**Robotic lawn mower for managed grounds**

**Who and why**
- Grounds contractors run many mowers on parks, campuses and sports sites, where nobody wants to bury a boundary wire. They need a mower that finds its way by satellite.
- We build it for one large garden-machine maker, who reopens the price every year.

**Volume and cost**
- 20,000 a year.
- Factory cost at most EUR 700, with room to fall each year.

**Performance**
- Cut at least 210 mm wide.
- Cutting height set remotely, from 25 mm or lower to 50 mm or higher.
- Travel at 0.35 m/s or faster; climb and cross 40% slopes.
- Mow 75 minutes on a charge, from 18 V, at an average draw of 30 W in regularly cut grass.

**Size and handling**
- At most 800 mm long, 620 mm wide and 360 mm high.
- At most 16 kg. One person carries it with one hand; the grip must bear a jolt of twice the weight.
- Worn blades are changed on site with one hand tool.

**Safety**
- EN 50636-2-107.
- Blades stop within 2 s of a lift, a tip-over or a press on STOP.
- A collision from any side is noticed.
- Moving blades stay at least 130 mm inside the outer edge.

**Environment**
- Outdoors all season in sun, rain and wet clippings; IP44.
- Tufts, roots and kerbs may lift the front off its wheels.

**Must work with**
- The existing dock: 28 V, entered nose first. Two sprung jaws press with up to 10 N each on outward-facing contacts, 90 mm apart and about 210 mm above the ground.
- The existing reference station, on 868 MHz.

The designer's answer:

**1. What the brief comes to in newtons**

I size for the full 16 kg, or 157 N.
- Climbing 40% with rolling resistance of a tenth of the weight takes 157 × (0.371 + 0.093) = 73 N.
- If the front rides up on a tuft, about half the weight, 80 N, rests on whatever lies under the blades.
- A jolt on the carrying grip is 2 × 157 = 314 N.

**2. Two driven wheels, two casters**

Driven rear wheels steer by their difference in speed and turn the mower on the spot. A steered axle would add a linkage and could not do that. Four driven wheels would need two more gearmotors, which the cost aim does not allow unless the slope demands them.

In torque it does not. Wheels of 245 mm need 73 × 0.1225 / 2 = 4.5 N·m each, and a 42 mm planetary gearmotor is rated at 5 N·m. At 33 rpm it gives 0.42 m/s.

Grip is less sure. Uphill the driven wheels carry about 73 N, and some 20 N more that shifts back from the casters, against a downhill pull of 58 N and some 5 N of rolling resistance at the casters. That asks for friction of about 0.7, which wet grass may not give. Deeper lugs, more weight at the rear or driven front wheels must then make it up.

Each wheel runs on two 6801 bearings with centres 12 mm apart, and its middle overhangs the outer one by 26.5 mm. The whole weight jolted onto one wheel, 157 N, puts 157 × 38.5 / 12 = 504 N on the outer bearing. Crossing a 40% slope adds 29 N sideways at each tread, or 29 × 122.5 / 12 = 296 N more. The sum of 800 N is within the static rating of about 1,000 N, with little to spare. The short spacing keeps the drive narrow, at the price of bearing load.

A sintered stainless hub takes the shaft's flats and the nut's clamp, so that neither bears on plastic.

**3. A disc driven directly, with loose blades**

A rigid bar blade hits stones with its whole mass. Five blades of 35 × 18 × 0.6 mm swing back instead. A belt would allow a lower motor but adds pulleys and a second pair of bearings. The upright motor carries the disc on its own shaft, which serves the cost aim and still fits under 360 mm.

- The blade tips run on a 240 mm circle. At 2,300 rpm, 0.15 N·m is 36 W.
- The body is 560 mm wide, which leaves about 150 mm from blade tip to edge at the nearest place.
- A free-turning dished plate lies under the disc, so grass and tufts do not rub on a spinning part. Its upper face is 5 mm below the blade screws.
- With 80 N at 93 mm from the axis, the 8 mm shaft seat sees 7.4 N·m, or 147 N/mm² before the notches of its sharp shoulder, flat and tapped bore. The shaft turns under this load, so the stress alternates. That the steel bears this isn't shown: its grade and a radius at the shoulder have to be settled by a fatigue sum before release, and its life is to be tested.

**4. Moving the cutter, not the mower**

Raising the whole chassis would move the sensors and most of the weight. Only the motor in its cup moves, with the disc and the plate below it, on two 8 mm rods.

- An M8 screw lifts it. Its lead angle of 3.2° locks by friction, so no brake is needed.
- The height motor turns at about 150 rpm on 18 V. Through 36:44 gears and a 1.25 mm pitch that is 2.5 mm/s, so the full 40 mm takes 16 s. Lifting about 1.5 kg takes 15 N, and some 20 N more for friction in the bushes, against 100 N rated.
- The guide bushes are 26 mm apart. The 80 N acts 172 mm ahead of the screw that holds the carriage, which gives 80 × 172 / 26 / 2 = 265 N per bush, or 5.5 N/mm² on 8 × 6 mm. With the load at one side, the left rod alone locates the carriage sideways, and its bushes see about 310 N, or 6.5 N/mm².

**5. Keeping water out round a moving motor**

A lower tub and an upper chassis close on a 5 mm foam cord, squeezed by 1.5 mm. A rubber gaiter joins the moving cup to the tub; a sliding seal of that diameter would collect clippings. The wheel shafts and the cutting shaft run in lip seals.

**6. A body that feels**

Contact strips round a fixed shell would miss some directions and would not sense lifting. The body floats on four ball-headed posts. They lean 12°, which lets it shift 10 mm any way, and their studs also rise 10 mm. A magnet in each post is read through the closed floor of its well, so no sensor needs a hole.

If only the front pair rose, a body lifted at the tail would go unnoticed until the tilt sensor saw more than the 22° of a 40% slope, with the tail some 200 mm up. So all four rise. At the rear that takes 31 N at most: 8 N for each of two springs, and 15 N for half of the body's 3 kg or so. Lifting the rear wheels by the tail takes 137 × 178 / 527 = 46 N, with half of 14 kg on them, so the body rises first.

Stopping 16 kg from 0.42 m/s within 10 mm would take 0.42² / 0.02 = 8.8 m/s², or 141 N, more than tyres on grass can be trusted to give. The nose therefore has a rubber face on a hard carrier.

**7. Energy and stopping**

Regular trimming should average near 30 W. Thick grass at 0.1 N·m takes 24 W at the disc; with losses, travel and electronics I allow 45 W in all, or 56 Wh in 75 minutes. Five cells in series hold only about 45 Wh, so the pack has two strings: 18 V × 5 Ah = 90 Wh.

STOP cuts the supply of all the drives, and a relay then shorts the cutting motor to brake it. 

**8. Boards and leads**

- The satellite antenna sits high on the upper chassis, under the plastic deck, and the board with the 868 MHz link hangs just below it.
- The main board stands upright across the tail with all but one of its plugs along the top edge.
- One loom runs forward along each side. The cutting motor's lead ends in a slack loop for the height travel.
- The ribbon to the upper chassis has a bight, so that the chassis can be lifted off while connected.
- One sealed M12 plug at the nose serves the lamps and charging contacts.

**Making it at 20,000 a year**

- *Outer skins:* moulded ASA, for the sun. Walls are 3 mm and bosses are cored.
- *Tub and upper chassis:* moulded PC-ABS, tough and stable enough for a long sealing rim. The tub needs a slide for each wheel motor's seat.
- *Loaded small parts:* glass-filled PA6 or PP, ribbed and drafted.
- *Repeated parts:* one caster half is used four times and one post flange eight times, which saves tools.
- *Metal parts:* stamped blades, skid plate and contacts; cold-headed blade screws; a lead screw with a rolled thread; turned disc hub and post studs; bent caster spindles.
- *Bought:* motors, battery, antenna, bearings, seals, switches and screws.

**Assembly**

1. Fit the nose socket, main switch, carrying handle and gaiter to the tub.
2. Build the cutting cup into the height drive, screw it in and tie the gaiter.
3. Fit the wheel drives, casters, boards and battery.
4. Equip the upper chassis with sensors, radio, antenna, console and posts. Lay the cord and close it.
5. Add the disc hub, guard, disc, skid plate and wheels.
6. Build the body, snap it onto the posts and connect the nose plug.

For service, the nose plug is undone and the body pulls off its posts. Blade screws come out through three holes in the skid plate, which is turned by hand to reach all five.

**Check against the brief**

| Target | Verdict |
|---|---|
| Cost EUR 700 | Not costed, nor the yearly fall; parts and tools must be priced before release; direct drive, repeated mouldings and standard bearings serve it |
| Cut 210 mm | Met: 240 mm |
| Height 25 to 50 mm | Met: 20 to 60 mm |
| 0.35 m/s | Met: 0.42 m/s |
| 40% slope | Torque met straight uphill: 4.5 of 5 N·m; grip on wet grass in doubt at the 0.7 needed; that, turning on the slope and holding a line across it to be tested |
| 75 minutes | Met by calculation on level ground: 90 Wh against 56 Wh; steep lawns to be tested |
| 18 V, 30 W average | Voltage met; draw to be tested, and thick grass will exceed it |
| Size | Met: 720 × 560 × 320 mm |
| 16 kg | Not shown: 14 kg is a budget; parts to be added up and the mower to be weighed |
| Grip, doubled weight | Met in the bar: about 15 N/mm², against some 70 for PP-GF30; screws and tub to be tested, and carrying with one hand to be tried |
| Blade change | One hex key; to be tried in the field |
| Front lifted by tufts and kerbs | Reckoned with 80 N, but the shaft's strength is still open; life of shaft, bushes and the plate's single bearing to be tested |
| Blades 130 mm inside | Met: about 150 mm, and 140 mm with the body pushed in |
| Stop within 2 s | Estimated at 1.4 s once noticed; missed for a lift by the carrying handle until that is sensed directly; to be tested |
| Collision from any side, EN 50636-2-107 | Collision to be tested; the standard is missed until a guard reaches below the blades |
| IP44, sun and season | To be tested |
| Dock and reference station | Contacts 91 mm apart, about 210 mm up, and an 868 MHz link; to be tested together, at 28 V and with the jaws' 10 N each |

**Weak spots, and what must change**

The model does not yet have the guard that travels with the cutter, nor the lift sensing at the carrying handle, both called for below.

- At cuts under 45 mm the blades hang below both the guard and the body's edge, so distance and the stop functions protect people there. Before release, the guard must travel with the cutter and reach just below the blades, shut to hands and feet but open to grass. Only 15 mm lie between the blade tips and the sweep of the casters, so the width of its openings, and perhaps a smaller blade circle, have to be found by trials in grass.
- The carrying handle sits on the chassis, so a lift by it does not raise the body on its posts. The tilt sensor notices it, but only beyond the 22° of a 40% slope, when the tail is some 200 mm up. Before release, the pull on the handle must itself be sensed. How the handle can give enough for that, keep the tub closed and still bear the jolt of 314 N has to be worked out.
- The wheel bearings and the guide bushes are closely spaced, and their wear needs an endurance test.

design.py (build123d, millimetres) builds the pieces and their assembly, and ends with product, the parts list, where each made piece names the folder of its shop programs. Its other words: bodies: what moves as one, the first standing still; joins: how the copies of a body hold; joints: a tree, each at 0 in the pose drawn; stops: copies that meet at the end of a range; loops: pins that close a linkage; couples: gears, screws, belts and cables; followers: pushed along until they touch; rolls: how it runs on the floor; springs: their two ends; cables: drawn only; order: each copy with the way it comes from, and how far; show: about six seconds of the product at work; along: threaded on before the wire is fixed; slings: cloth or cord fast to two bodies; yearly: how many are made in a year; spec: the ratings, loads, sizes and flows of such a product; drives: what moves each axis; tools: tool points with their payload. Part 1 of 4:

FILE: design.py
import math
from functools import cache

from build123d import *
from build123d.topology import SkipClean

# Robotic lawn mower. The nose points to -y, +x is its left side; the origin lies on the ground under the rear axle.

# ---- The skin: sixteen ribs from the middle of the nose round to the middle of the tail, each from the hem up to the crown
#     hem            wall            outer crease     valley           shoulder         bevel            dome             foot of hump    ridge           brow            crown
SKIN = [
    [(0, -548, 45), (0, -547, 80), (0, -545, 102), (0, -541, 136), (0, -537, 209), (0, -500, 214), (0, -430, 222), (0, -380, 235), (0, -326, 284), (0, -297, 294), (0, -276, 301)],
    [(27, -547, 45), (27, -546, 80), (27, -544, 102), (26, -540, 136), (27, -535, 208), (31, -500, 213), (42, -430, 221), (28, -380, 235), (24, -325, 283), (10, -296, 294), (0, -273, 302)],
    [(57, -544, 45), (57, -543, 80), (56, -541, 102), (51, -531, 126), (45, -515, 163), (44, -496, 181), (52, -430, 213), (46, -379, 235), (41, -324, 281), (17, -293, 295), (0, -270, 303)],
    [(93, -537, 45), (93, -536, 80), (92, -534, 116), (91, -527, 138), (90, -508, 161), (88, -498, 179), (76, -428, 214), (60, -376, 236), (52, -321, 279), (22, -288, 296), (0, -267, 304)],
    [(158, -510, 45), (157, -509, 80), (156, -507, 116), (151, -496, 139), (143, -479, 161), (138, -469, 180), (108, -400, 229), (66, -350, 248), (56, -301, 288), (26, -277, 300), (0, -260, 306)],
    [(233, -453, 45), (232, -452, 80), (231, -450, 116), (221, -444, 141), (209, -437, 163), (200, -429, 182), (135, -360, 241), (70, -320, 258), (59, -278, 295), (29, -260, 305), (0, -248, 309)],
    [(257, -368, 45), (256, -368, 80), (254, -367, 118), (234, -362, 148), (218, -358, 184), (207, -355, 203), (145, -315, 250), (76, -285, 267), (63, -254, 299), (31, -238, 309), (0, -231, 312)],
    [(271, -285, 45), (270, -285, 84), (268, -285, 124), (238, -287, 156), (219, -286, 205), (206, -292, 222), (140, -265, 262), (83, -245, 274), (69, -224, 302), (34, -212, 312), (0, -208, 314)],
    [(280, -200, 45), (279, -200, 90), (276, -200, 134), (238, -226, 164), (202, -222, 232), (167, -216, 256), (130, -210, 269), (91, -198, 280), (76, -187, 305), (38, -179, 316), (0, -178, 316)],
    [(280, -125, 45), (275, -125, 150), (258, -129, 212), (172, -116, 268), (157, -116, 274), (143, -118, 278), (122, -124, 281), (101, -130, 284), (82, -130, 308), (41, -126, 320), (0, -126, 320)],
    [(278, -50, 45), (272, -52, 220), (234, -62, 283), (156, -52, 307), (141, -48, 283), (129, -48, 286), (117, -48, 288), (104, -48, 290), (84, -48, 311), (42, -56, 319), (0, -58, 319)],
    [(276, 22, 45), (270, 22, 226), (236, 20, 297), (152, 22, 320), (139, 22, 288), (127, 22, 290), (116, 22, 292), (105, 22, 294), (85, 22, 313), (42, 4, 318), (0, -4, 318)],
    [(272, 106, 45), (266, 104, 220), (231, 92, 287), (153, 96, 310), (139, 98, 292), (127, 98, 294), (116, 98, 295), (104, 98, 296), (83, 98, 314), (40, 58, 317), (0, 22, 318)],
    [(260, 156, 45), (254, 144, 205), (230, 130, 245), (150, 138, 272), (136, 139, 274), (126, 140, 276), (114, 141, 278), (102, 142, 281), (80, 141, 311), (34, 80, 316), (0, 32, 318)],
    [(150, 170, 45), (148, 164, 205), (145, 158, 246), (110, 156, 259), (102, 155, 264), (96, 154, 269), (90, 153, 274), (84, 152, 280), (58, 145, 311), (22, 86, 316), (0, 36, 318)],
    [(0, 171, 45), (0, 167, 205), (0, 162, 246), (0, 160, 259), (0, 159, 264), (0, 158, 269), (0, 157, 274), (0, 156, 280), (0, 148, 311), (0, 88, 316), (0, 38, 318)],
]
RIB_BLENDS = [None, 0.25, 0.3, 0.35, None, None, None, None, 0.3, None, 0.2, None, 0.15, 0.4, None, None]  # the share of each leg that a crease is rounded over; None flows through
LINE_BLENDS = [0, None, 0.14, 0.25, 0.3, 0.1, None, 0.16, 0.14, None, 0]
HEM_Z, WALL, SEAM = 45, 3, 0.4


SKIN_COVE = WALL / 2  # radius in the inside corners of the body and the deck
LAND, LAND_BACK = WALL + SEAM, 2 * WALL + SEAM  # depths of the sunk land that cover and deck lie on
DRAFT, TALL_DRAFT, SHUT_DRAFT = 1.5, 0.7, 3  # the last where steel shuts on steel
COVE, RIB_COVE, EDGE_R = 1.8, 1.2, 5  # radii in the chassis' inside corners, at the roots of ribs and thinner walls, and on the chassis' outside corners
GATE_FLAT = 0.7  # a gate is sunk so deep where another piece lies against it
PILOT, PILOT_SMALL, PILOT_FINE = 3.3, 2.8, 2.3  # for thread-forming screws of 4.2, 3.5 and 2.9
CLEAR, CLEAR_SMALL, CLEAR_FINE = 4.6, 3.9, 3.3
PRESS = 0.08  # moulded seats are so much under what is pressed into them; a shoulder, knurl or retainer holds it there

# ---- Seams, as left halves in plan (x, y) or from the side (y, z); a third number is a corner's own radius
COVER_EDGE = [(-9, -412), (53, -408, 10), (93, -514), (215, -470), (245, -340), (168, -228, 60), (145, -101)]
DECK_FRONT = [(101, -136, 12), (82, -157, 10), (69, -248, 200), (52, -328, 16), (-9, -335)]
DECK_EDGE = [(133, -52, 8), (139, -40, 8), (138, 80, 10), (120, 100, 10), (92, 180), (-9, 180)]
COVER_HEM = [(-560, 165), (-440, 165, 60), (-290, 210, 40), (-240, 235), (60, 235), (100, 266), (200, 266), (200, 400), (-560, 400)]
BUMPER_TOP_Z = 130
BUMPER_TOP = [(-9, 20), (300, 20), (300, 138), (227, 138, 6), (215, BUMPER_TOP_Z, 20), (86, BUMPER_TOP_Z, 8), (57, 93, 8), (-9, 93)]  # (x, z)
BUMPER_END = [(-600, 20), (-338, 20), (-372, 119, 6), (-440, 148), (-600, 148)]
BUMPER_PROUD, BUMPER_SUNK = -1.5, 0.2
CARRIER_FACE, CARRIER_BACK = 1.4, 4  # depths of the hard shell under the rubber
BUMPER_RECESS = [(82, 64), (219, 64), (212, 102, 14), (94, 102, 14)]  # (x, z)
BUMPER_PADS = [[(89, 60), (129, 60), (128, 90, 4), (100, 90, 12)], [(134, 60), (170, 60), (169, 90, 4), (135, 90, 4)], [(176, 60), (208, 60), (204, 90, 5), (177, 90, 4)]]
BUMPER_TABS = [(104, -505), (146, -482), (192, -448)]
ARCH = [(-148, 20), (-80, 182, 60), (-44, 214, 40), (200, 224), (200, 20)]
TAIL_TOP_Z, TAIL_HEM_Z, TAIL_X = 232, 72, 196
TAIL_TABS, TAIL_REST = [(40, 146), (150, 142)], 18
SPLITTER_AT, SPLITTER, SPLITTER_SCREW = (0, -484, 191), (20, 14, 12), (9, -13)
LAMP_AT, LAMP_TURN, LAMP_Z, LAMP_L, LAMP_H, LAMP_SCREW, LAMP_LEAD = (137, -479), 30, 157.5, 96, 7, (38, 13), 12
LAMP_FLUTES, FLUTE_PITCH, FLUTE_D = 11, 8, 3.4
LAMP_HOLE = 13  # for the lamp's sealed socket
GRIP_WINDOW, GRIP_Y, GRIP_Z = [(142, -44), (150, -24), (150, 62), (142, 78)], 20, 283
GRIP_SCREW_X, GRIP_SCREW_Y = 167, 62
CONTACT_AT, CONTACT_TILT, CONTACT_L, CONTACT_W, CONTACT_SCREW = (21, -493, 205), 7, 56, 24, (4.5, 13)
STRIP_T, STRIP_L, STRIP_H, STRIP_R, STRIP_X = 0.5, 50, 4.6, 1.5, (0.5, CONTACT_W - 0.2)
TAB_W, TAB_L, TAB_X, TAB_NOTCH, TAB_HOLE = 4.8, 11, 4, (7.5, 7.2), 7  # push-on tab 4.8 x 0.5 to DIN 46244
NOSE_BAND, NOSE_BAND_Z, NOSE_BAND_Y, NOSE_BAND_DEPTH = (22, 17), 143, -455, 0.9  # half widths at its foot and on the crown
WELL, WELL_Z, WELL_FOOT_Z = [(46, -47), (46, 64)], 310, 289
WELL_DISH = [(62, -92), (60, 80)]
DECK_FLAT, DECK_FLAT_Z = [(58, 50), (62, 175)], 309
PANEL, PANEL_AT, PANEL_TILT, PANEL_CROWN, PANEL_T = [(38, -302), (46, -247)], (0, -275, 300.2), 17, 230, 1.5
PANEL_FRONT = PANEL[0][1] + 0.4  # the panel's front edge stands back in its pocket, for the gate's scar
COVER_SCREWS = [(96, -396, 206), (184, -372, 192), (128, -152, 255)]  # foot of each boss
DECK_SCREWS = [(42, -226, 288), (114, -62, 268), (106, 112, 272)]
DIMPLE_AT, DIMPLE_D, DIMPLE_Z = (0, -152), 7, 313.3  # keeps the sprue's scar clear of the deck
LAND_WINDOWS = [[(-9, -140), (68, -140), (68, 96), (-9, 96)], [(-9, -378), (160, -378), (160, -320), (95, -305), (85, -240), (-9, -240)]]

# ---- Chassis
TUB = [(122, 134), (186, 82), (186, -56), (138, -84), (138, -208), (186, -234), (186, -322), (126, -348), (110, -424), (78, -444)]
CASE = 3.5  # wall of tub and upper chassis
TUB_R, RIM_Z, RIM_H, GROOVE_W, GROOVE_H, LIP_W, CORD_D = 18, 165, 9, 5.2, 6, 7.7, 5
FLOOR_REAR_Z, FLOOR_FRONT_Z, STEP_Y = 70, 110, -100
RIM_SCREWS = [(62, 145.5), (161.3, 116.9), (174, -76.3), (149.5, -188), (197.5, -278), (130, -384.6), (44, -455.5)]
BRUSH_SCREWS = [(149.5, -110), (149.5, -134)]
LID_Z, HUMP_Z, TURRET_Z = 183, 219, 262
HUMP = [(110, 126), (153, 94), (153, 28), (76, -30), (76, -290), (45, -318)]
TURRET = [(56, 76), (56, -198)]
CUT_FENCE = [(84, -190), (84, -336)]
GROMMET_HOLE, GROMMET_D, COAX_D = 12, 16, 2.8
SOCKET_THREAD, SOCKET_FLANGE, SOCKET_TAIL, PLUG_REACH, PLUG_TURN, PLUG_ARM = 16, 4, 19, 8.5, 26, 29  # M12 A-coded connector
NOSE_SOCKET, SERVICE_PLUG, ANTENNA_GROMMET, BREATHER = (66, -392), (100, 78), (0, -104), (0, -262)
LOOM_X, LOOM_W, LOOM_Z, LOOM_FORKS = 104, 9, 142, (-122, -196)
WALL_RIBS = [(138, -122), (138, -150), (138, -178), (186, -250), (186, -306), (186, 64)]
POCKET, POCKET_Y, POCKET_Z = (112, 50), 67, 108  # room for four fingers over the handle
HANDLE, HANDLE_Y, HANDLE_EAR, HANDLE_SCREWS = (124, 20, 18), 82, (18, 44), [(66.5, 66), (66.5, 98)]
MAIN_SWITCH, MAIN_HOLE, MAIN_PANEL, MAIN_BEZEL, MAIN_DEPTH, MAIN_ROCKER, MAIN_TIP, MAIN_TABS = (-100, 78), 20, 2.5, (23, 2), 14, 16.6, 10, (3.5, 8)
BATTERY, BATTERY_Y, CLAMP_Z = (40, 108, 70), -22, 122
BATTERY_PAD, PAD_GAP, BATTERY_PADS = (30, 20, 3), 2, (-38, 15)
CLAMP_SCREWS = [(36, -58), (36, 16)]
BOARD_T, CLIP_T, CLIP_GAP = 1.6, 2.5, 6
MAIN_BOARD, MAIN_Y, MAIN_SHOULDER = (208, 122), 112, 52
NOSE_BOARD, NOSE_Y = (84, 36), -420
HEIGHT_BOARD, HEIGHT_X, HEIGHT_SHOULDER = (76, 76), 61, 36
SHOULDER_W = 8
RADIO_BOARD, RADIO_Y, RADIO_Z, RADIO_SCREW = (92, 76), -150, 250, (41, 33)
ANTENNA_Y, ANTENNA_D, ANTENNA_H, ANTENNA_SCREW = -150, 64, 17, 42

# ---- Drive wheels
WHEEL_D, WHEEL_W, WHEEL_X, WHEEL_RIM_R, TREAD_R, LUGS = 245, 32, 207, 114, 119, 30
AXLE_Z = WHEEL_D / 2
WHEEL_FACE_Z, WHEEL_HUB_Z, BACK_SCREW_R, WHEEL_TURN = 24, 18, 76, 96
HOOK_R, CATCH_Z, HOOK_PLAY = 38, 17, 0.3
WHEEL_RING_R, SPOKE_Z, SPOKE_COVE = 55, 4, 0.8
GEARBOX_X, PAD_X, SPIGOT_D, HOUSING_W, HOUSING_SCREW, GEARBOX_PCD = 180, 198, 49, 66, 26.5, 35
AXLE_D, AXLE_SEAT_D, AXLE_FLATS, AXLE_THREAD_L, WHEEL_MOTOR_L = 12, 10, 8, 11.4, 126
AXLE_STEP_Z, AXLE_PLAY = 8, 0.03  # beyond its first bearing the shaft is ground so much under size, and slides into the second
DRIVER_FLATS, DRIVER_FLANGE, HUB_PLAY, WHEEL_WASHER = 19, (28, 2.5), 0.02, (8.4, 24, 2)  # the wheel's metal hub

# ---- Casters
CASTER_AT, CASTER_D, CASTER_W, TRAIL = (155, -385), 90, 38, 28
CASTER_BOX, CASTER_BOSS_Z = [(90, -315, 5), (90, -418, 5), (186, -418), (186, -368), (162, -315, 5)], 116
SPINDLE_D, SPINDLE_TOP, SPINDLE_ARM_Z, SPINDLE_LEG_X, SPINDLE_BEND, SPINDLE_END = 8, 171, 100, 36, 10, -24
COLLAR_H, CASTER_SCREW_R, CASTER_RIM_R = 6, 25, 41

# ---- Cutting unit, drawn at a cutting height of 40
CUT_AT, CUT_Z, CUT_D, CUT_TRAVEL, BLADES = (0, -245), 40, 240, 20, 5
BLADE_L, BLADE_W, BLADE_T, BLADE_EYE, BLADE_HOLE, BLADE_BEVEL, BLADE_CORNER = 35, 18, 0.6, 8, 6, 20, 0.5
PIVOT_R = math.sqrt((CUT_D / 2) ** 2 - (BLADE_W / 2) ** 2) - BLADE_L + BLADE_EYE
SHOULDER_D, SHOULDER_H, BLADE_HEAD_D, BLADE_HEAD_H, BLADE_THREAD_L, BLADE_SOCKET = 5.5, 1.4, 9, 2, 7, (3, 1.6)
DISC_Z, DISC_R, HUB_Z, HUB_SCREW_R = CUT_Z + SHOULDER_H, 101, 57, 19
BLADE_INSERT, LEAD_INSERT = (4, 5.6, 8), (8, 9.6, 12.7)  # heat-set inserts: thread, hole, length
HUB_FLANGE_D, HUB_FLANGE_H, HUB_D, HUB_TOP, HUB_STUB_Z, HUB_SEAT_Z, HUB_BORE_Z, SET_SCREW_Z = 50, 5, 22, 76, 38, 46, 60, 68
HUB_BOLT, HUB_BOLT_CLEAR, HUB_WASHER, SHAFT_TAP_L = (4, 30), 4.5, (4.3, 15, 1.5), 11
SKID_Z, SKID_T, SKID_R, SKID_SCREW_R, SKID_EYE, SKID_ACCESS, SKID_COVER_T = 40, 1.5, 107, 28, 35, 11, 3.5
SKID_SOLE_Z, SKID_RIM_Z, SKID_STEPS, SKID_BEND, SKID_FLANGE_R, SKID_BEARING = 31.5, 34, (36, 72, 101), 5, 34, (12, 28, 8)  # radii at which cone, sole and rim begin; bearing 6001
CUP_Z, CUP_FLOOR_Z, CUT_MOTOR_Z, CUT_MOTOR_D, CUT_MOTOR_L, CUT_MOTOR_PCD, CUT_SHAFT_D, CUT_SEAT_D = 76, 84, 88, 56, 58, 38, 10, 8
CUT_SEAL, CUT_SEAL_Z, SHROUD_Z, SHROUD_GAP = (CUT_SHAFT_D, 22, 7), 84.5, 71.5, 0.8  # shaft seal to DIN 3760
CUP_SEAL_R, CUP_SEAL_DEPTH = 24, 1.55
ARM_Z, BUSH_H, BUSH_D, BUSH_L, MAGNET_X = 159, 32, 10, 6, 50
GAITER_Z, GAITER_R, GAITER_WELL_R = 131, 47, 52
GAITER_T, GAITER_FLANGE, GAITER_GAP, GAITER_SCREW_R = 1.2, (53, 2), 1.5, 62  # the ring squeezes the flange by a quarter
RING_Z = GAITER_Z + GAITER_FLANGE[1] + 0.2
CUFF_R, TIE_Z, TIE_W, TIE_T = 34.4, 79, 3.6, 1.1
GUARD_R, GUARD_Z, GUARD_SCREW, GUARD_MOUTH = 127, 52, 83, [(-14, 50), (-44, 86)]  # (y, z) of the slope up to its open front
TOWER_Z = ARM_Z - CUT_TRAVEL
BRIDGE_Z = ARM_Z + BUSH_H + CUT_TRAVEL
LEAD_AT, ROD_AT, ROD_D, ROD_L, BRIDGE_SCREW = (0, -166), (31, -173), 8, 85, (48, -168)
ROD_TOP, ROD_FLOAT = BRIDGE_Z + 4, 0.6
LEAD_D, LEAD_PITCH, JOURNAL_D, NUT_Z = 8, 1.25, 6, ARM_Z + 18
TOWER_SCREWS = [(60, -184), (56, -114)]
MODULE, PINION_TEETH, GEAR_TEETH, GEAR_Z, GEAR_W = 1, 36, 44, 120, 8
PINION_AT = (24, -134)

# ---- Body posts
FRONT_POST, REAR_POST = (128, -272, LID_Z + WALL), (118, 62, HUMP_Z + WALL)  # middle of the pivot ball
BUFFER_H, STUD_COLLAR_D, NECK_D = 2, 11.5, 6
POST_L, POST_LEAN, POST_LIFT, HEAD_D, PIVOT_D, STUD_D = 48, 12, 10, 11, 17, 8
SLEEVE_D, SLEEVE_TOP, SLEEVE_SEAT, SLEEVE_TAIL, STUD_END = 12, 24, -10, -15, -34
SEAT_D, SEAT_T, SEAT_SPIGOT, SEAT_H = 13.6, 1, 10.6, 4
POST_MAGNET, BALL_SEAT_Z = (6, 3), 4.4
CLIP_Z = SLEEVE_TAIL - POST_LIFT - SEAT_H
POST_WELL_R, POST_WELL_H, POST_SCREW_R, POST_FLANGE_R, BELLOWS_R = 13.7, 37, 21, 27, 42
SENSOR_BOARD, SENSOR_SCREW, SENSOR_DROP = (32, 26), 11, 47

# ---- Console
CONSOLE, CONSOLE_Z, CONSOLE_TOP, CONSOLE_SCREWS = [(31, -34), (31, 50)], TURRET_Z + 1.4, 290, [(39, -40), (39, 56)]
GASKET_OUTSIDE, GASKET_INSIDE, GASKET_T = (67, 89, 10), (58, 80, 6), 2
STOP_Y, STOP_SIZE, STOP_TRAVEL, STOP_HEM, STOP_H, STOP_STEM_X, STOP_STEM_Z = 33, (48, 27), 3.5, 4.5, 13.5, 13, 282
STOP_SLOPE, STOP_BOW, HATCH_BOW = (6, 3), 2.5, 2  # the button's front slopes back so far from this height; its back and the hatch's front are bowed
STOP_GLAND, STOP_SHIM, YOKE_T, YOKE_PIN = (9.5, 2), 0.5, 2.5, 3.7
STOP_GUIDE_D, STOP_GUIDE_BORE, STOP_GUIDE_H, STOP_GUIDE_SLIT = 8.4, 5, 11.5, 2  # the sleeve round the button's middle peg
SWITCH_Z, CONSOLE_BOARD, CONSOLE_BOARD_Y, CONSOLE_BOARD_SCREWS = 261, (50, 70), 8, [(19, -18), (-19, 8)]
SWITCH_Y, SWITCH_SWING, SWITCH_PIN_HOLE = 26.8, 10.5, 1.4
STATUS_LIGHT, LIGHT_PIPE_D, LIGHT_PIPE_L = (-16, -10), 3, 27
KEYPAD_Y, KEYPAD_TAIL_Y = -1, 7
CONSOLE_RIBS, CONSOLE_RIB_Y = (-9, 0, 9), (-32, -29.5)
HATCH_PIN, HATCH_L, HATCH_W, HATCH_OPEN = (0, -26, 294.5), 44, 50, 101

# ---- The stop switch, as it is sold
SWITCH_HX = -8.6  # lever's hinge along x
SWITCH_HY = 7.6  # lever's hinge above the mounting holes
SWITCH_REACH = 16  # lever's length from its hinge
SWITCH_LIFT = 12.5  # lever's slope at rest
SWITCH_WIDE = 3.6  # lever width
SWITCH_ROLLER = 0  # roller diameter, 0 for a plain lever
SWITCH_RISE = 0  # roller's axis above the lever
SWITCH_L = 19.8  # case length
SWITCH_H = 10.2  # case height
SWITCH_T = 6.4  # case thickness
SWITCH_BELOW = 2.9  # mounting holes above the case's foot
SWITCH_PITCH = 9.5  # between the mounting holes
SWITCH_HOLE = 2.35  # mounting hole
SWITCH_PX = -2.5  # plunger from the middle, along x
SWITCH_PD = 2  # plunger diameter
SWITCH_TX = [-8, 0.8, 8]  # terminals along x
SWITCH_TERM_W = 1.2  # terminal width
SWITCH_TERM_L = 3.5  # terminal length
SWITCH_TERM_T = 0.5  # terminal thickness
SWITCH_EYE = 0  # hole in the terminal, 0 for none


# ---- Sketches and features
def sides(half):
    """A left half and its mirror image."""
    return [*half, *[(-p[0], *p[1:]) for p in reversed(half)]]


def ring(r, count, start=0, at=(0, 0)):
    return [(at[0] + r * math.cos(a), at[1] + r * math.sin(a)) for a in (math.radians(start + k * 360 / count) for k in range(count))]


def oblong(w, l, x=0, y=0):
    return [(x - w / 2, y - l / 2), (x + w / 2, y - l / 2), (x + w / 2, y + l / 2), (x - w / 2, y + l / 2)]


def lean(height, draft=DRAFT):
    return abs(height) * math.tan(math.radians(draft))


def plan(points, radius=0, z=0, grow=0):
    """A polygon with rounded corners at height z, grown outward by grow."""
    if sum(a[0] * b[1] - a[1] * b[0] for a, b in zip(points, points[1:] + points[:1])) < 0:
        points = points[::-1]
    spots, corners = [Vector(p[0], p[1], z) for p in points], []
    for k, p in enumerate(spots):
        a, b = (p - spots[k - 1]).normalized(), (spots[(k + 1) % len(spots)] - p).normalized()
        turn = math.atan2(a.cross(b).Z, a.dot(b))
        p += Vector(a.Y + b.Y, -a.X - b.X) * (grow / (1 + a.dot(b)))
        r = points[k][2] if len(points[k]) > 2 else radius
        r = r and max(r + grow * math.copysign(1, turn), 0.3)
        t = r * math.tan(abs(turn) / 2)
        corners.append([p - a * t, p + (b - a).normalized() * (r / math.cos(turn / 2) - r), p + b * t] if r else [p])
    edges = []
    for last, corner in zip(corners[-1:] + corners, corners):
        edges.append(Edge.make_line(last[-1], corner[0]))
        if len(corner) > 1:
            edges.append(Edge.make_three_point_arc(*corner))
    return Face(Wire(edges))


def prism(points, radius, z0, z1, grow=0, on=Plane.XY):
    return Solid.extrude(on * plan(points, radius, z0, grow), on.z_dir * (z1 - z0))


def drafted(points, radius, root, tip, grow=0, draft=DRAFT):
    """A block that has its size at root and narrows toward tip."""
    block = Solid.make_loft([plan(points, radius, root, grow).outer_wire(), plan(points, radius, tip, grow - lean(tip - root, draft)).outer_wire()], ruled=True)
    if radius or any(len(p) > 2 for p in points):
        return block
    return Solid(Shell([Face(f.outer_wire()) for f in block.faces()]))  # all its sides are planes


def ribs(lines, t, tip, root, draft=TALL_DRAFT):
    """Ribs from point to point, t thick at their tips."""
    out = []
    for a, b in lines:
        n = Vector(b[1] - a[1], a[0] - b[0]).normalized() * t / 2
        out.append(drafted([(p[0] + s * n.X, p[1] + s * n.Y) for p, s in ((a, 1), (b, 1), (b, -1), (a, -1))], 0, root, tip, lean(tip - root, draft), draft))
    return out


def pegs(places, d, tip, root, draft=DRAFT):
    """Round bosses or core pins, d across at their tips."""
    ends = [Plane((p[0], p[1], tip), x_dir=(1, 0, 0), z_dir=(0, 0, root - tip)) for p in places]
    return [Solid.make_cone(d / 2, d / 2 + lean(tip - root, draft), abs(root - tip), end) if draft else Solid.make_cylinder(d / 2, abs(root - tip), end) for end in ends]


def rods(places, d, z0, z1):
    return pegs(places, d, min(z0, z1), max(z0, z1), 0)


def pilots(places, d, mouth, end):
    """Cored holes, d across at their mouths."""
    return pegs(places, d - 2 * lean(end - mouth, TALL_DRAFT), end, mouth, TALL_DRAFT)


def turned(profile, radius=0):
    """A profile of (r, z) revolved about the z axis."""
    return Solid.revolve(Plane.XZ * plan(profile, radius), 360, Axis.Z)


def put(*solids):
    add([s for item in solids for s in (item if isinstance(item, list) else [item])], clean=False)


def cut(*solids):
    add([s for item in solids for s in (item if isinstance(item, list) else [item])], clean=False, mode=Mode.SUBTRACT)


def keep(solid):
    add(solid, clean=False, mode=Mode.INTERSECT)


def corners(part, way=-1):
    """The sharp inside corners of a solid, or with way 1 its outside ones."""
    first, found = {}, []
    for face in part.faces():
        for edge in face.edges():
            normal = face.normal_at(edge @ 0.5)
            other = first.setdefault(edge, normal)
            if normal.dot(other) < 0.8 and way * normal.cross(other).dot(edge % 0.5) > 0:
                found.append(edge)
    return found


def level(edges, *heights):
    """Those of the edges that lie flat at one of the heights."""
    return [e for e in edges if any(all(abs((e @ t).Z - z) < 0.01 for t in (0, 0.5, 1)) for z in heights)]


def roots(part, *tips):
    """Its inside corners, but for those at the heights where the tips of ribs run into a wall."""
    edges = corners(part)
    ends = level(edges, *tips)
    return [e for e in edges if e not in ends]


def rounded(solid, radius, *heights):
    """A block with its edges at these heights rounded."""
    return solid.fillet(radius, level(solid.edges(), *heights))


def around(solid, count, start=0):
    return [solid.rotate(Axis.Z, start + k * 360 / count) for k in range(count)]


def tall_bosses(places, top, floor):
    """Screw bosses on a floor whose underside is at floor, and their bores: pilot holes, and cores from below up to them."""
    return pegs(places, 9, top, floor + 1, TALL_DRAFT), pilots(places, PILOT, top, top - 15) + (pegs(places, 4.6, top - 17.5, floor, TALL_DRAFT) if top - floor > 22 else [])


def whole(half):
    """A left half joined to its mirror image."""
    faces = [f for f in half.faces() if not (f.geom_type == GeomType.PLANE and all(abs(v.X) < 1e-4 for v in f.vertices()) and abs(f.normal_at().X) > 0.99)]
    return Solid(Shell(faces + [f.mirror(Plane.YZ) for f in faces]))


def spans(points, blends):
    """A polygon with rounded corners, as the poles of straights and parabolas; an end that flows through meets its mirror image."""
    out, last = [], None
    for k, (a, b, fa, fb) in enumerate(zip(points, points[1:], blends, blends[1:])):
        f = fa if fa is not None else 0.5 if fb is None else 1 - fb
        p, q = a + (b - a) * f, a + (b - a) * (f if fb is None else 1 - fb)
        if k:
            out.append([last, a, p])
        elif fa is None:
            out.append([Vector(0, (a.Y + p.Y) / 2, (a.Z + p.Z) / 2), (a + p) / 2, p])
        if None not in (fa, fb):
            out.append([p, q])
        last = q
    m = (last + points[-1]) / 2
    return out + ([[last, m, Vector(0, m.Y, m.Z)]] if blends[-1] is None else [])


def sunk_ribs(depth):
    """The ribs, each point moved in by depth from all the facets that meet there."""
    ribs = [[Vector(p) for p in rib] for rib in SKIN]
    out = []
    for i, rib in enumerate(ribs):
        out.append([])
        for j, p in enumerate(rib):
            k = min(j, len(rib) - 2)
            rounds = [(ribs[n][k] - rib[k]) * (n - i) for n in (i - 1, i + 1) if 0 <= n < len(ribs)]
            ups = [(rib[n] - rib[k]) * (n - k) for n in (k - 1, k + 1) if n >= 0]
            normals = [a.cross(b).normalized() for a in rounds for b in ups]
            normals += [Vector(-n.X, n.Y, n.Z) for n in normals if p.X == 0]
            move = Vector()
            for _ in range(6):
                move += sum((n * (1 - n.dot(move)) for n in normals), Vector()) / len(normals)
            q = p - move * depth
            out[-1].append(Vector(q.X if p.X else 0, q.Y, q.Z if j else HEM_Z - abs(depth)))
    return out


@cache
def skin(depth=0):
    """The left half of all that lies more than depth under the skin."""
    ribs = [spans(rib, LINE_BLENDS) for rib in sunk_ribs(depth)]
    bands = [list(zip(*[spans([rib[j][k] for rib in ribs], RIB_BLENDS) for k in range(len(span))])) for j, span in enumerate(ribs[0])]
    top = Shell([Face.make_bezier_surface(patch) for band in bands for patch in band])
    hem = [e for e in top.edges() if (e @ 0.5).Z < HEM_Z - abs(depth) + 1e-4]
    spine = [e for e in top.edges() if abs((e @ 0.5).X) < 1e-6]
    keel = Edge.make_line(bands[0][0][0][0], bands[0][-1][0][-1])
    return Solid(Shell([*top.faces(), Face(Wire([*hem, keel])), Face(Wire([*spine, keel]))]))


# ---- The floating body. Each skin piece is what the cavity shapes (its form) within its own region, less what the core shapes (its room)
SIDE, FRONT = Plane.YZ, Plane.XZ
LAMP_PLANE = Pos(*LAMP_AT, LAMP_Z) * Rot(0, 0, LAMP_TURN)
CONTACT_PLANE = Pos(CONTACT_AT) * Rot(CONTACT_TILT, 0, 0)


def top_region(outline, grow):
    with BuildPart() as region:
        put(prism(outline, 0, 100, 380, grow))
        keep(prism(COVER_HEM, 0, -20, 300, grow, SIDE))
    return region.part


def bumper_region(grow=0):
    with BuildPart() as region:
        put(prism(BUMPER_TOP, 0, 300, 620, grow, FRONT))
        keep(prism(BUMPER_END, 0, -20, 320, grow, SIDE))
    return region.part


def tail_region(grow=0, hem=TAIL_HEM_Z):
    return prism([(-9, hem), (TAIL_X - 16, hem, 24), (TAIL_X, TAIL_TOP_Z - 30, 100), (TAIL_X - 4, TAIL_TOP_Z, 4), (-9, TAIL_TOP_Z)], 0, -200, -90, grow, FRONT)


def cups(feet, d, radius, drop=0):
    return [rounded(peg, radius, z - drop) for x, y, z in feet for peg in pegs([(x, y)], d, z - drop, z + 45, 2)]


def hanging_roots(room, *sets):
    """The edges of a room in which cups, bosses or pockets hang from the skin. Each set gives their feet and a radius that holds them."""
    middles = [(e, e @ 0.5) for e in corners(room, 1)]
    return [e for e, p in middles if p.X > 1 and any(PILOT < math.hypot(p.X - x, p.Y - y) < r and p.Z > z + 1.5 for feet, r in sets for x, y, z in feet)]


def hollow_bosses(places, foot, d=7.6):
    """Screw bosses that are cored right up to the wall they hang from."""
    return [peg.cut(hole) for peg, hole in zip(pegs(places, d, foot, foot + 45, 1), pilots(places, PILOT_SMALL, foot - 1, foot + 46))]


def splitter_screws():
    return [(s * SPLITTER_SCREW[0], SPLITTER_AT[1] + SPLITTER_SCREW[1]) for s in (1, -1)]


def socket_feet():
    return [(x, y, z + POST_L - 1) for x, y, z in (FRONT_POST, REAR_POST)]


def lamp_pocket(grow):
    return LAMP_PLANE * rounded(drafted(oblong(LAMP_L + 4, 45, 0, -0.5), 3, 60, -grow, grow + 1.6), SKIN_COVE + grow, -grow)


def contact_shelf(grow):
    shelf = drafted(oblong(60, CONTACT_L + 1, 30, 0), 2, 14, -grow, grow + 2.6, 10)
    return CONTACT_PLANE * (rounded(shelf, grow, -grow) if grow else shelf)


def deck_flat(sunk):
    return drafted(sides(DECK_FLAT), 6, 324 - sunk, DECK_FLAT_Z - sunk, 8 + sunk / 2, 35)


def nose_band():
    """A shallow band that runs up the nose and out on its crown."""
    foot, crown = NOSE_BAND
    with BuildPart() as band, SkipClean():
        put(prism([(-9, NOSE_BAND_Z), (foot, NOSE_BAND_Z, 5), (crown, 206, 20), (crown - 2, 230), (-9, 230)], 0, -NOSE_BAND_Y, 560, 0, FRONT))
        cut(skin(NOSE_BAND_DEPTH))
    return band.part


@cache
def body_form():
    with BuildPart() as form, SkipClean():
        put(skin())
        cut(top_region(COVER_EDGE + DECK_EDGE, SEAM).cut(skin(LAND)))
        cut(lamp_pocket(0), contact_shelf(0), deck_flat(LAND))
        cut(nose_band())
        cut(cups(COVER_SCREWS + DECK_SCREWS, 10, RIB_COVE), cups(socket_feet(), 26, SKIN_COVE), pegs(TAIL_TABS[:1], 4.6, TAIL_TOP_Z + 18, 330, 1), pegs([DIMPLE_AT], DIMPLE_D, DIMPLE_Z, DIMPLE_Z + 2, 30))
    return form.part


def body_cutouts():
    """Where the skin is left open: for the front bumper, the wheel and the rear bumper."""
    return [bumper_region(SEAM), prism(ARCH, 0, 170, 300, 0, SIDE), tail_region(SEAM, 0), prism([(-9, 20), (172, 20), (172, 200), (-9, 200)], 0, -210, -80, 0, FRONT)]


def behind_lamp(depth):
    """All that lies so deep under the skin, less the lamp's pocket, which is rounded into it."""
    room = skin(depth).cut(lamp_pocket(2.5)).solid()
    return room.fillet(SKIN_COVE, hanging_roots(room, ([(*LAMP_AT, LAMP_Z - 9)], LAMP_L * 2 / 3)))


@cache
def body_room():
    grips = [(GRIP_SCREW_X, GRIP_Y + s * GRIP_SCREW_Y) for s in (-1, 1)]
    with BuildPart() as room, SkipClean():
        put(behind_lamp(WALL))
        cut(top_region(COVER_EDGE + DECK_EDGE, WALL).cut(behind_lamp(LAND_BACK)))
        cut(deck_flat(LAND_BACK), pegs([DIMPLE_AT], DIMPLE_D + 2, DIMPLE_Z - WALL, DIMPLE_Z - 1, 30))
        put(body_cutouts()[:2])
        put(body_cutouts()[2:])
        put([prism(w, 12, 150, 340) for w in LAND_WINDOWS], drafted(GRIP_WINDOW, 0, 270, 340, 0.4, TALL_DRAFT))
        cut(contact_shelf(2.5))
        cut(cups(COVER_SCREWS + DECK_SCREWS, 15, SKIN_COVE, 2.5), cups(socket_feet(), 31.5, SKIN_COVE, WALL))
        fillet(hanging_roots(room.part, (COVER_SCREWS + DECK_SCREWS, 9), (socket_feet(), 18), ([(*CONTACT_AT[:2], SPLITTER_AT[2])], CONTACT_L * 2 / 3)), SKIN_COVE)
        lamp_screws = [tuple((LAMP_PLANE * Pos(s * LAMP_SCREW[0], LAMP_SCREW[1])).position) for s in (-1, 1)]
        cut(hollow_bosses(BUMPER_TABS, BUMPER_TOP_Z), hollow_bosses(TAIL_TABS[1:], TAIL_TOP_Z), pegs(TAIL_TABS[:1], 8.5, TAIL_TOP_Z, 320, 1), hollow_bosses(grips, GRIP_Z + WALL), pegs(lamp_screws, 6.4, LAMP_Z - 8, LAMP_Z - 1))
        cut(hollow_bosses(splitter_screws()[:1], SPLITTER_AT[2]), ribs([((x, y - 3), (x, y - TAIL_REST)) for x, y in TAIL_TABS], 1.3, TAIL_TOP_Z, 320, 0.6))  # rests for the rear bumper's lugs
        fillet(hanging_roots(room.part, ([(*p, GRIP_Z) for p in grips] + [(*splitter_screws()[0], SPLITTER_AT[2])], 5.5)), RIB_COVE)
        put(pilots(TAIL_TABS[:1], PILOT_SMALL, TAIL_TOP_Z - 1, TAIL_TOP_Z + 15.5), pilots(lamp_screws, PILOT_FINE, LAMP_Z - 9, LAMP_Z + 1))
        put([rod for x, y, z in COVER_SCREWS + DECK_SCREWS for rod in rods([(x, y)], CLEAR_SMALL, z - 4, z + 1)], [rod for x, y, z in socket_feet() for rod in rods([(x, y)], 18, z - 4, z + 1)])
        put(rods([tuple((CONTACT_PLANE * Pos(CONTACT_SCREW[0], s * CONTACT_SCREW[1], -1.2)).position) for s in (-1, 1)], 3.6, 196, 209), rods([tuple((CONTACT_PLANE * Pos(TAB_X + 1, 0, -1.2)).position)], TAB_HOLE, 196, 209))  # two screws and the strip's tab
        put(rods([tuple((LAMP_PLANE * Pos(0, LAMP_LEAD)).position)], LAMP_HOLE, LAMP_Z - 4, LAMP_Z + 1))  # the lamp's socket
    return room.part


def make_body():
    with BuildPart() as body, SkipClean():
        put(body_form())
        cut(body_room())
    return whole(body.part)


def screw_posts(feet):
    return [boss for x, y, z in feet for boss in hollow_bosses([(x, y)], z)]


def cover_region():
    return top_region(COVER_EDGE + DECK_FRONT, 0)


@cache
def cover_room():
    with BuildPart() as room, SkipClean():
        put(skin(WALL))
        cut(screw_posts(COVER_SCREWS))
    return room.part


def make_cover():
    with BuildPart() as cover, SkipClean():
        put(skin())
        keep(cover_region())
        cut(cover_room())
    return whole(cover.part)


def panel_crown(depth):
    return Pos(PANEL_AT) * Rot(PANEL_TILT, 0, 0) * Solid.make_cylinder(PANEL_CROWN - depth, 120, Plane((0, 60, -PANEL_CROWN), x_dir=(0, 0, -1), z_dir=(0, -1, 0)))


def panel_slab(depth, grow, front=PANEL[0][1]):
    """All of the name panel's outline that lies above its crown, sunk by depth."""
    return prism(sides([(PANEL[0][0], front), PANEL[1]]), 12, 270, 330, grow).cut(panel_crown(depth))


def well_tools(wall):
    dish = Solid.make_loft([plan(sides(WELL), 12, WELL_Z - wall, wall / 3).outer_wire(), plan(sides(WELL_DISH), 16, 322 - wall, wall / 3).outer_wire()], ruled=True)
    return [dish, drafted(sides(WELL), 12, WELL_Z + 4, WELL_FOOT_Z - 2 * (wall == 0), wall + 0.8, 5), deck_flat(wall)]


def deck_region():
    with BuildPart() as region:
        put(top_region(DECK_FRONT[::-1] + COVER_EDGE[-1:] + DECK_EDGE, 0))
        cut(prism(COVER_EDGE + DECK_FRONT, 0, 90, 390, SEAM))
    return region.part


@cache
def deck_form():
    with BuildPart() as form, SkipClean():
        put(skin())
        cut(well_tools(0), panel_slab(PANEL_T, 0.3))
    return form.part


@cache
def deck_room():
    with BuildPart() as room, SkipClean():
        put(skin(WALL))
        dish, well, flat = well_tools(WALL)
        cut(dish, well, rounded(flat, WALL, DECK_FLAT_Z - WALL))
        fillet([e for e in corners(room.part, 1) if (e @ 0.5).X > 1 and (e @ 0.5).Z > DECK_FLAT_Z - WALL - 1], SKIN_COVE)  # where the well and the flat hang from the skin
        cut(panel_slab(PANEL_T + 2.5, 2), screw_posts(DECK_SCREWS))
        fillet(hanging_roots(room.part, (DECK_SCREWS, 5.5)), 0.8)
    return room.part


def make_deck():
    with BuildPart() as deck, SkipClean():
        put(deck_form())
        keep(deck_region())
        cut(deck_room())
    return whole(deck.part)


def make_name_panel():
    with BuildPart() as panel:
        put(panel_slab(PANEL_T, 0, PANEL_FRONT))
        cut(panel_slab(0, 2))
    return panel.part


def tabs(places, top, toward, gusset):
    """Lugs from a bumper's wall to the body's bosses, each on two gussets, given as (way toward the wall, depth) from the screw."""
    back, drop = gusset[0][0] - 1, gusset[-1][1]
    outline = prism([(back + 1, top), *[(u, top - depth) for u, depth in gusset], (40, top - drop), (40, top)], 0, -12, 12, 0, FRONT)
    webs = [web & outline for web in ribs([((back, y), (36, y)) for y in (-7, 7)], 1.2, top - drop - 1, top - 1, 0.55)]
    lug = prism(oblong(38 - back, 20, (38 + back) / 2), 2, top - WALL, top + 30).cut(*rods([(0, 0)], CLEAR_SMALL, top - 9, top + 39)).fuse(*webs)
    return [Pos(x, y) * Rot(0, 0, math.degrees(math.atan2(toward[1], x * toward[0]))) * lug for x, y in places]


@cache
def bumper_form():
    recess = prism(BUMPER_RECESS, 0, 400, 600, 0, FRONT).cut(*[prism(pad, 0, 390, 610, 0, FRONT) for pad in BUMPER_PADS])
    with BuildPart() as form, SkipClean():
        put(skin(BUMPER_PROUD))
        keep(bumper_region())
        cut(recess.cut(skin(BUMPER_SUNK)), prism(oblong(400, 700, 150, -300), 0, 0, HEM_Z))
    return form.part


def make_front_bumper():
    """The rubber, moulded over its carrier."""
    with BuildPart() as bumper, SkipClean():
        put(bumper_form())
        cut(skin(CARRIER_FACE))
    return whole(bumper.part)


@cache
def carrier_form():
    with BuildPart() as form, SkipClean():
        put(skin(CARRIER_FACE))
        keep(bumper_region())
        cut(prism(oblong(400, 700, 150, -300), 0, 0, HEM_Z))
    return form.part


@cache
def carrier_room():
    with BuildPart() as room, SkipClean():
        put(skin(CARRIER_BACK))
        cut(tabs(BUMPER_TABS, BUMPER_TOP_Z, (0.004, -1), [(-6, 6), (30, 50)]))
    return room.part


def make_bumper_carrier():
    with BuildPart() as carrier, SkipClean():
        put(carrier_form())
        cut(carrier_room())
    return whole(carrier.part)


@cache
def tail_room():
    with BuildPart() as room, SkipClean():
        put(skin(WALL))
        cut(tabs(TAIL_TABS, TAIL_TOP_Z, (0, 1), [(-TAIL_REST, 5), (-6, 9), (9, 60), (16, 125)]))
    return room.part


def make_rear_bumper():
    with BuildPart() as bumper, SkipClean():
        put(skin())
        keep(tail_region())
        cut(tail_room())
    return whole(bumper.part)


def lamp_outline(depth):
    """The lamp in its own plan: a bowed front and a straight back."""
    return [(-LAMP_L / 2, 0.5), (-LAMP_L / 4, -1.8, 250), (LAMP_L / 4, -1.8, 250), (LAMP_L / 2, 0.5), (LAMP_L / 2, depth), (-LAMP_L / 2, depth)]


def lamp_screws():
    return [(s * LAMP_SCREW[0], LAMP_SCREW[1]) for s in (-1, 1)]


def lamp_flute(k):
    """The middle of one of the upright ribs that spread the light."""
    x, front = (k - (LAMP_FLUTES - 1) / 2) * FLUTE_PITCH, lamp_outline(0)
    (x0, y0), (x1, y1) = front[3][:2], front[2][:2]
    return x, y1 + max(abs(x) - x1, 0) * (y0 - y1) / (x0 - x1) + 1.1


def make_lamp_lens():
    with BuildPart() as lens:
        put(drafted(lamp_outline(20), 2.5, 0, LAMP_H, 0, 3))
        put(pegs([lamp_flute(k) for k in range(LAMP_FLUTES)], FLUTE_D - 0.7, LAMP_H - 0.6, 0, 3))
        cut(rounded(drafted(lamp_outline(20), 3.2, 0, LAMP_H - 1.6, -1.6, 3), 0.8, LAMP_H - 1.6))
        put(pegs(lamp_screws(), 6, BOARD_T, LAMP_H - 1))  # press the board down
        cut(rods(lamp_screws(), CLEAR_FINE, 0, LAMP_H))
    return lens.part


def contact_screws():
    return [(CONTACT_SCREW[0], s * CONTACT_SCREW[1]) for s in (-1, 1)]


def strip_rebate():
    """Room for the strip's bend."""
    return Solid.make_box(4, CONTACT_L, STRIP_R, Plane((STRIP_X[1] - STRIP_R, -CONTACT_L / 2, STRIP_T)))


def make_contact_holder():
    """The wing on the nose that carries a charging strip."""
    wing = [(0, -CONTACT_L / 2, 1), (CONTACT_W - 7, -CONTACT_L / 2, 3), (CONTACT_W, -STRIP_L / 2, 2), (CONTACT_W, STRIP_L / 2, 2), (CONTACT_W - 7, CONTACT_L / 2, 3), (0, CONTACT_L / 2, 1)]
    crown = [(-1, 0), (CONTACT_W + 1, 0), (CONTACT_W + 1, 4.6), (12, 9, 12), (-1, 9.4)]
    with BuildPart() as holder:
        put(drafted(wing, 0, STRIP_T, 10, -0.3, 2))
        keep(prism(crown, 0, -40, 40, 0, FRONT))
        cut(drafted(oblong(7, CONTACT_L - 10, 13, 0), 2, STRIP_T, 5, 0, 3), [drafted(oblong(6, l, 5.3, y), 1.5, STRIP_T, 6.5, 0, 3) for l, y in ((17, 0), (8, 21), (8, -21))])
        cut(pilots(contact_screws(), PILOT_FINE, 0, 7.8))
        cut(strip_rebate())
    return holder.part


def bent_strip(back, x, end, width):
    """Lies flat from back and bends at x, where it stands on to the height end."""
    way = math.copysign(1, x - back)
    inner, outer = (STRIP_T, 0) if end > 0 else (0, STRIP_T)
    with BuildPart() as strip:
        with BuildSketch(Plane.XZ):
            with BuildLine():
                FilletPolyline((back, inner), (x, inner), (x, end), radius=STRIP_R)
                FilletPolyline((back, outer), (x + way * STRIP_T, outer), (x + way * STRIP_T, end), radius=STRIP_R + STRIP_T)
                Line((back, 0), (back, STRIP_T))
                Line((x, end), (x + way * STRIP_T, end))
            make_face()
        extrude(amount=width / 2, both=True)
    return strip.part


def make_charging_strip():
    depth, width = TAB_NOTCH
    with BuildPart() as strip:
        add(bent_strip(*STRIP_X, STRIP_H, STRIP_L))
        cut(rods(contact_screws(), CLEAR_FINE, -1, 1), prism(oblong(2 * depth, width), 0, -1, 1))
        add(bent_strip(depth, TAB_X + STRIP_T, -TAB_L, TAB_W))  # the tab passes the shelf and takes the lead's receptacle
    return strip.part


def make_grip_tray():
    """The floor of the finger pocket under a wheel arch, by which the body is pulled off its posts; the mower is carried by the handle on its chassis."""
    pocket, ears = oblong(70, 108, 160, 0), [(GRIP_SCREW_X, s * GRIP_SCREW_Y) for s in (-1, 1)]
    with BuildPart() as tray:
        put(drafted(pocket, 14, 0, 14, 0, 3))
        cut(rounded(drafted(pocket, 14, 14, 2.5, -2.6, 3), RIB_COVE, 2.5), prism(oblong(60, 140, 128), 0, 2.5, 20), prism(oblong(40, 140, 123.5), 0, -1, 20))
        put([prism(oblong(17, 16, x, y - math.copysign(2, y)), 4, 0, WALL) for x, y in ears])  # ears, each braced to the wall by two webs
        put(ribs([((x + side, y - math.copysign(9.6, y)), (x + side, y + math.copysign(3, y))) for x, y in ears for side in (-6.3, 6.3)], 1.7, 12, 1, 1))
        fillet(level(corners(tray.part), WALL), 0.8)
        cut(rods(ears, CLEAR_SMALL, -1, 4))
    return tray.part

def make_socket():
    """Snaps into the body and over a post's head, whose middle is the origin."""
    with BuildPart() as socket:
        put(turned([(0, 8), (6, 8, 2), (9.2, 2), (10, 0), (10, -1), (9, -1), (9, -4), (13, -4), (13, -7), (8, -7), (4.5, -3), (0, -3)]))
        Sphere(HEAD_D / 2, mode=Mode.SUBTRACT)
    return socket.part


# ---- The sealed chassis
def both(places):
    return [*places, *[(-p[0], *p[1:]) for p in places]]


def tub_level(z, grow=0):
    """The tub's drafted outline, from the rim down to z."""
    return drafted(sides(TUB), TUB_R, RIM_Z, z, grow)


def floor_profile(lift):
    return prism([(-500, FLOOR_FRONT_Z + lift), (STEP_Y - 8 + lift, FLOOR_FRONT_Z + lift, 4 + lift), (STEP_Y + lift, FLOOR_REAR_Z + lift, 8 - lift), (200, FLOOR_REAR_Z + lift), (200, 200), (-500, 200)], 0, -250, 250, 0, SIDE)


def tub_form(wall, radius):
    """The tub's outside, or the room inside it, with the edge of its floor rounded."""
    form = (tub_level(FLOOR_REAR_Z - 1, -wall) & floor_profile(wall)).solid()
    return form.fillet(radius, [e for e in corners(form, 1) if (e @ 0.5).Z < RIM_Z - RIM_H])


def tub_inside():
    return tub_form(CASE, COVE)


def motor_pad():
    """The seat of a wheel motor's housing, along z out of the tub's wall, with its bore and screw holes."""
    screws, wall = oblong(2 * HOUSING_SCREW, 2 * HOUSING_SCREW), TUB[1][0] - 2.6
    pad = pegs([(0, 0)], SPIGOT_D + 7.4, PAD_X, wall) + pegs(screws, 8.5, PAD_X, wall) + ribs([((x * 0.72, y * 0.72), (x * 0.93, y * 0.93)) for x, y in screws], 2.4, PAD_X, wall, DRAFT)
    bores = pegs([(0, 0)], SPIGOT_D + 0.3, wall - 4, PAD_X, 0.6) + pegs([(0, 0)], SPIGOT_D + 3.2, PAD_X - 2.7, PAD_X, 0) + pilots(screws, PILOT, PAD_X, PAD_X - 11.2)
    return pad, bores


def axle_place(side):
    return Pos(0, 0, AXLE_Z) * Rot(0, side * 90, 0)


def caster_box():
    """An open, ribbed box round a caster's boss; its walls run square into the tub's."""
    x, y = CASTER_AT
    with BuildPart() as box:
        put(drafted(CASTER_BOX, 16, RIM_Z, CASTER_BOSS_Z, 0, 1))
        cut(drafted(CASTER_BOX, 16, CASTER_BOSS_Z, RIM_Z, -WALL, 1))
        put(pegs([CASTER_AT], 27, CASTER_BOSS_Z, RIM_Z, 0.6), ribs([(CASTER_AT, end) for end in ((184.5, y), (x, -416.5), (x - 4, -333.6), (114.8, y), (180.3, -412.3))], 2, CASTER_BOSS_Z, RIM_Z))
    return box.part


def board_seats():
    """For each upright board: its place, its length, the floor it stands on and the height of its shoulders."""
    return [(Pos(0, MAIN_Y), MAIN_BOARD[0], FLOOR_REAR_Z, MAIN_SHOULDER), (Pos(0, NOSE_Y), NOSE_BOARD[0], FLOOR_FRONT_Z, NOSE_BOARD[1]), (Pos(HEIGHT_X, CUT_AT[1]) * Rot(0, 0, 90), HEIGHT_BOARD[0], FLOOR_FRONT_Z, HEIGHT_SHOULDER)]


def floor_bosses():
    """The screw bosses for battery clamp, tower and board clips, each set with its bores."""
    clips = [tall_bosses([tuple((place * Pos(s * (length / 2 + CLIP_GAP), 0)).position) for s in (1, -1)], floor + CASE + shoulder, floor) for place, length, floor, shoulder in board_seats()]
    return [tall_bosses(both(CLAMP_SCREWS), CLAMP_Z, FLOOR_REAR_Z), tall_bosses(both(TOWER_SCREWS), TOWER_Z - WALL, FLOOR_FRONT_Z), *clips]


def guard_screws():
    return [(CUT_AT[0] + x, CUT_AT[1] + y) for x, y in oblong(2 * GUARD_SCREW, 2 * GUARD_SCREW)]


def gaiter_screws():
    return ring(GAITER_SCREW_R, 4, 45, CUT_AT)


def finger_pocket():
    return oblong(*POCKET, 0, POCKET_Y)


def tub_room():
    """The tub's inside, less what stands on its floor: the motor's well, the finger pocket, floor ribs, motor cradles, wall ribs, two fences and screw bosses, all rounded at their roots."""
    front, rear = FLOOR_FRONT_Z + CASE, FLOOR_REAR_Z + CASE
    fence, tips = oblong(BATTERY[0], BATTERY[1], 0, BATTERY_Y), (front + 10, AXLE_Z - 22, RIM_Z - 12, front + 24)
    with BuildPart() as room:
        put(tub_inside())
        cut(pegs([CUT_AT], 2 * (GAITER_WELL_R + WALL), GAITER_Z, front - 1), rounded(drafted(finger_pocket(), 10, rear - 1, POCKET_Z + CASE, CASE, 2), EDGE_R, POCKET_Z + CASE))
        cut(ribs([((-w, y), (w, y)) for y, w in ((-306, 96), (-366, 122))] + [((s * 96, -116), (s * 96, -366)) for s in (1, -1)], 2.2, tips[0], front - 1, DRAFT))
        cut(ribs([((s * x, -42), (s * x, 42)) for s in (1, -1) for x in (120, 156)] + [((s * 116, y), (s * 183, y)) for s in (1, -1) for y in (-42, 42)], 2.2, tips[1], rear - 1))
        cut([rib for x, y in WALL_RIBS for s in (1, -1) for rib in ribs([((s * (x - 12), y), (s * (x - 3.2), y))], 1.8, tips[2], (front if y < STEP_Y - 8 else rear) - 1)])
        cut(drafted(sides(CUT_FENCE), 24, front - 1, tips[3], 1.5).cut(drafted(sides(CUT_FENCE), 24, tips[3], front - 1, -1.3), prism(oblong(200, 60, 0, CUT_FENCE[0][1] - 4), 0, 100, 150)))
        cut(drafted(fence, 3, rear - 1, rear + 24, 3.4).cut(drafted(fence, 3, rear + 24, rear - 1, 0.85)))
        cut(*[bosses for bosses, _ in floor_bosses()], pegs(both(HANDLE_SCREWS), 8.6, rear + 14, rear - 1))
        edges = corners(room.part, 1)
        ends = level(edges, RIM_Z, *tips)
        fillet([e for e in edges if e not in ends], RIB_COVE)
    return room.part


def make_tub():
    front, rear = FLOOR_FRONT_Z + CASE, FLOOR_REAR_Z + CASE
    (pad, bores), box, casters = motor_pad(), caster_box(), both([CASTER_AT])
    with BuildPart() as tub:
        put(tub_form(0, EDGE_R), drafted(sides(TUB), TUB_R, RIM_Z, RIM_Z - RIM_H, LIP_W))
        put(box, box.mirror(Plane.YZ), [axle_place(s) * p for s in (1, -1) for p in pad])
        fillet(roots(tub.part, CASTER_BOSS_Z), RIB_COVE)
        put(pegs(both(RIM_SCREWS + BRUSH_SCREWS), 9.4, RIM_Z - 17, RIM_Z))
        cut(rods(casters, 22 - PRESS, CASTER_BOSS_Z, CASTER_BOSS_Z + 7), rods(casters, 22 - PRESS, RIM_Z - 7, RIM_Z), pegs(casters, 19.6, CASTER_BOSS_Z + 7, RIM_Z - 7, 0.6))
        cut(tub_room(), rounded(drafted(sides(TUB), TUB_R, RIM_Z, RIM_Z - GROOVE_H, GROOVE_W).cut(drafted(sides(TUB), TUB_R, RIM_Z - GROOVE_H, RIM_Z, 0.1)).solid(), RIB_COVE, RIM_Z - GROOVE_H))  # the seal's groove
        cut(pilots(both(RIM_SCREWS + BRUSH_SCREWS), PILOT, RIM_Z, RIM_Z - 15), [axle_place(s) * b for s in (1, -1) for b in bores])
        # the well that the cutting motor's cup moves in
        cut(rounded(pegs([CUT_AT], 2 * GAITER_WELL_R, GAITER_Z - WALL, FLOOR_FRONT_Z)[0], COVE, GAITER_Z - WALL), rods([CUT_AT], 2 * GAITER_R, GAITER_Z - 4, GAITER_Z))
        put(pegs(gaiter_screws(), 7.6, GAITER_Z + GAITER_GAP, front - 1, TALL_DRAFT), ribs(zip(ring(GAITER_WELL_R + 2, 4, 45, CUT_AT), ring(GAITER_SCREW_R - 2, 4, 45, CUT_AT)), 2.4, GAITER_Z, front - 1))
        cut(pilots(gaiter_screws(), PILOT_SMALL, GAITER_Z + GAITER_GAP, front + 2))
        # the pocket over the handle, the handle's blind bosses, and the thin seat of the main switch
        cut(rounded(drafted(finger_pocket(), 10, FLOOR_REAR_Z, POCKET_Z, 0, 2), COVE, POCKET_Z), pilots(both(HANDLE_SCREWS), PILOT, FLOOR_REAR_Z, rear + 11.5))
        cut(pegs([MAIN_SWITCH], MAIN_HOLE + 7, FLOOR_REAR_Z + MAIN_PANEL, rear + 1, 30), rods([MAIN_SWITCH], MAIN_HOLE, FLOOR_REAR_Z, rear))
        cut(*[holes for _, holes in floor_bosses()])
        for place, length, floor, _ in board_seats():
            put([place * rib for rib in ribs([((s * (length / 2 - x), k * 1.4), (s * (length / 2 - x), k * 9)) for s in (1, -1) for x, k in ((7, 1), (2, -1))], 1.8, floor + CASE + 28, floor + 2, 1)])
            put([place * rib for rib in ribs([((s * (length / 2 + 0.6), 0), (s * (length / 2 + CLIP_GAP - 3), 0)) for s in (1, -1)], 2.2, floor + CASE + 28, floor + 2)])
        put(pegs(guard_screws(), 8.6, front + 14, front - 1), pegs(both([(LOOM_X + s * (LOOM_W / 2 + 2), y) for y in LOOM_FORKS for s in (1, -1)]), 3.4, LOOM_Z + 12, front - 1, 0.6))  # forks for the looms
        cut(pilots(guard_screws(), PILOT, FLOOR_FRONT_Z, front + 11.5), rods([SERVICE_PLUG], GROMMET_HOLE, FLOOR_REAR_Z, rear), rods([NOSE_SOCKET], SOCKET_THREAD + 0.2, FLOOR_FRONT_Z, front))
    return tub.part
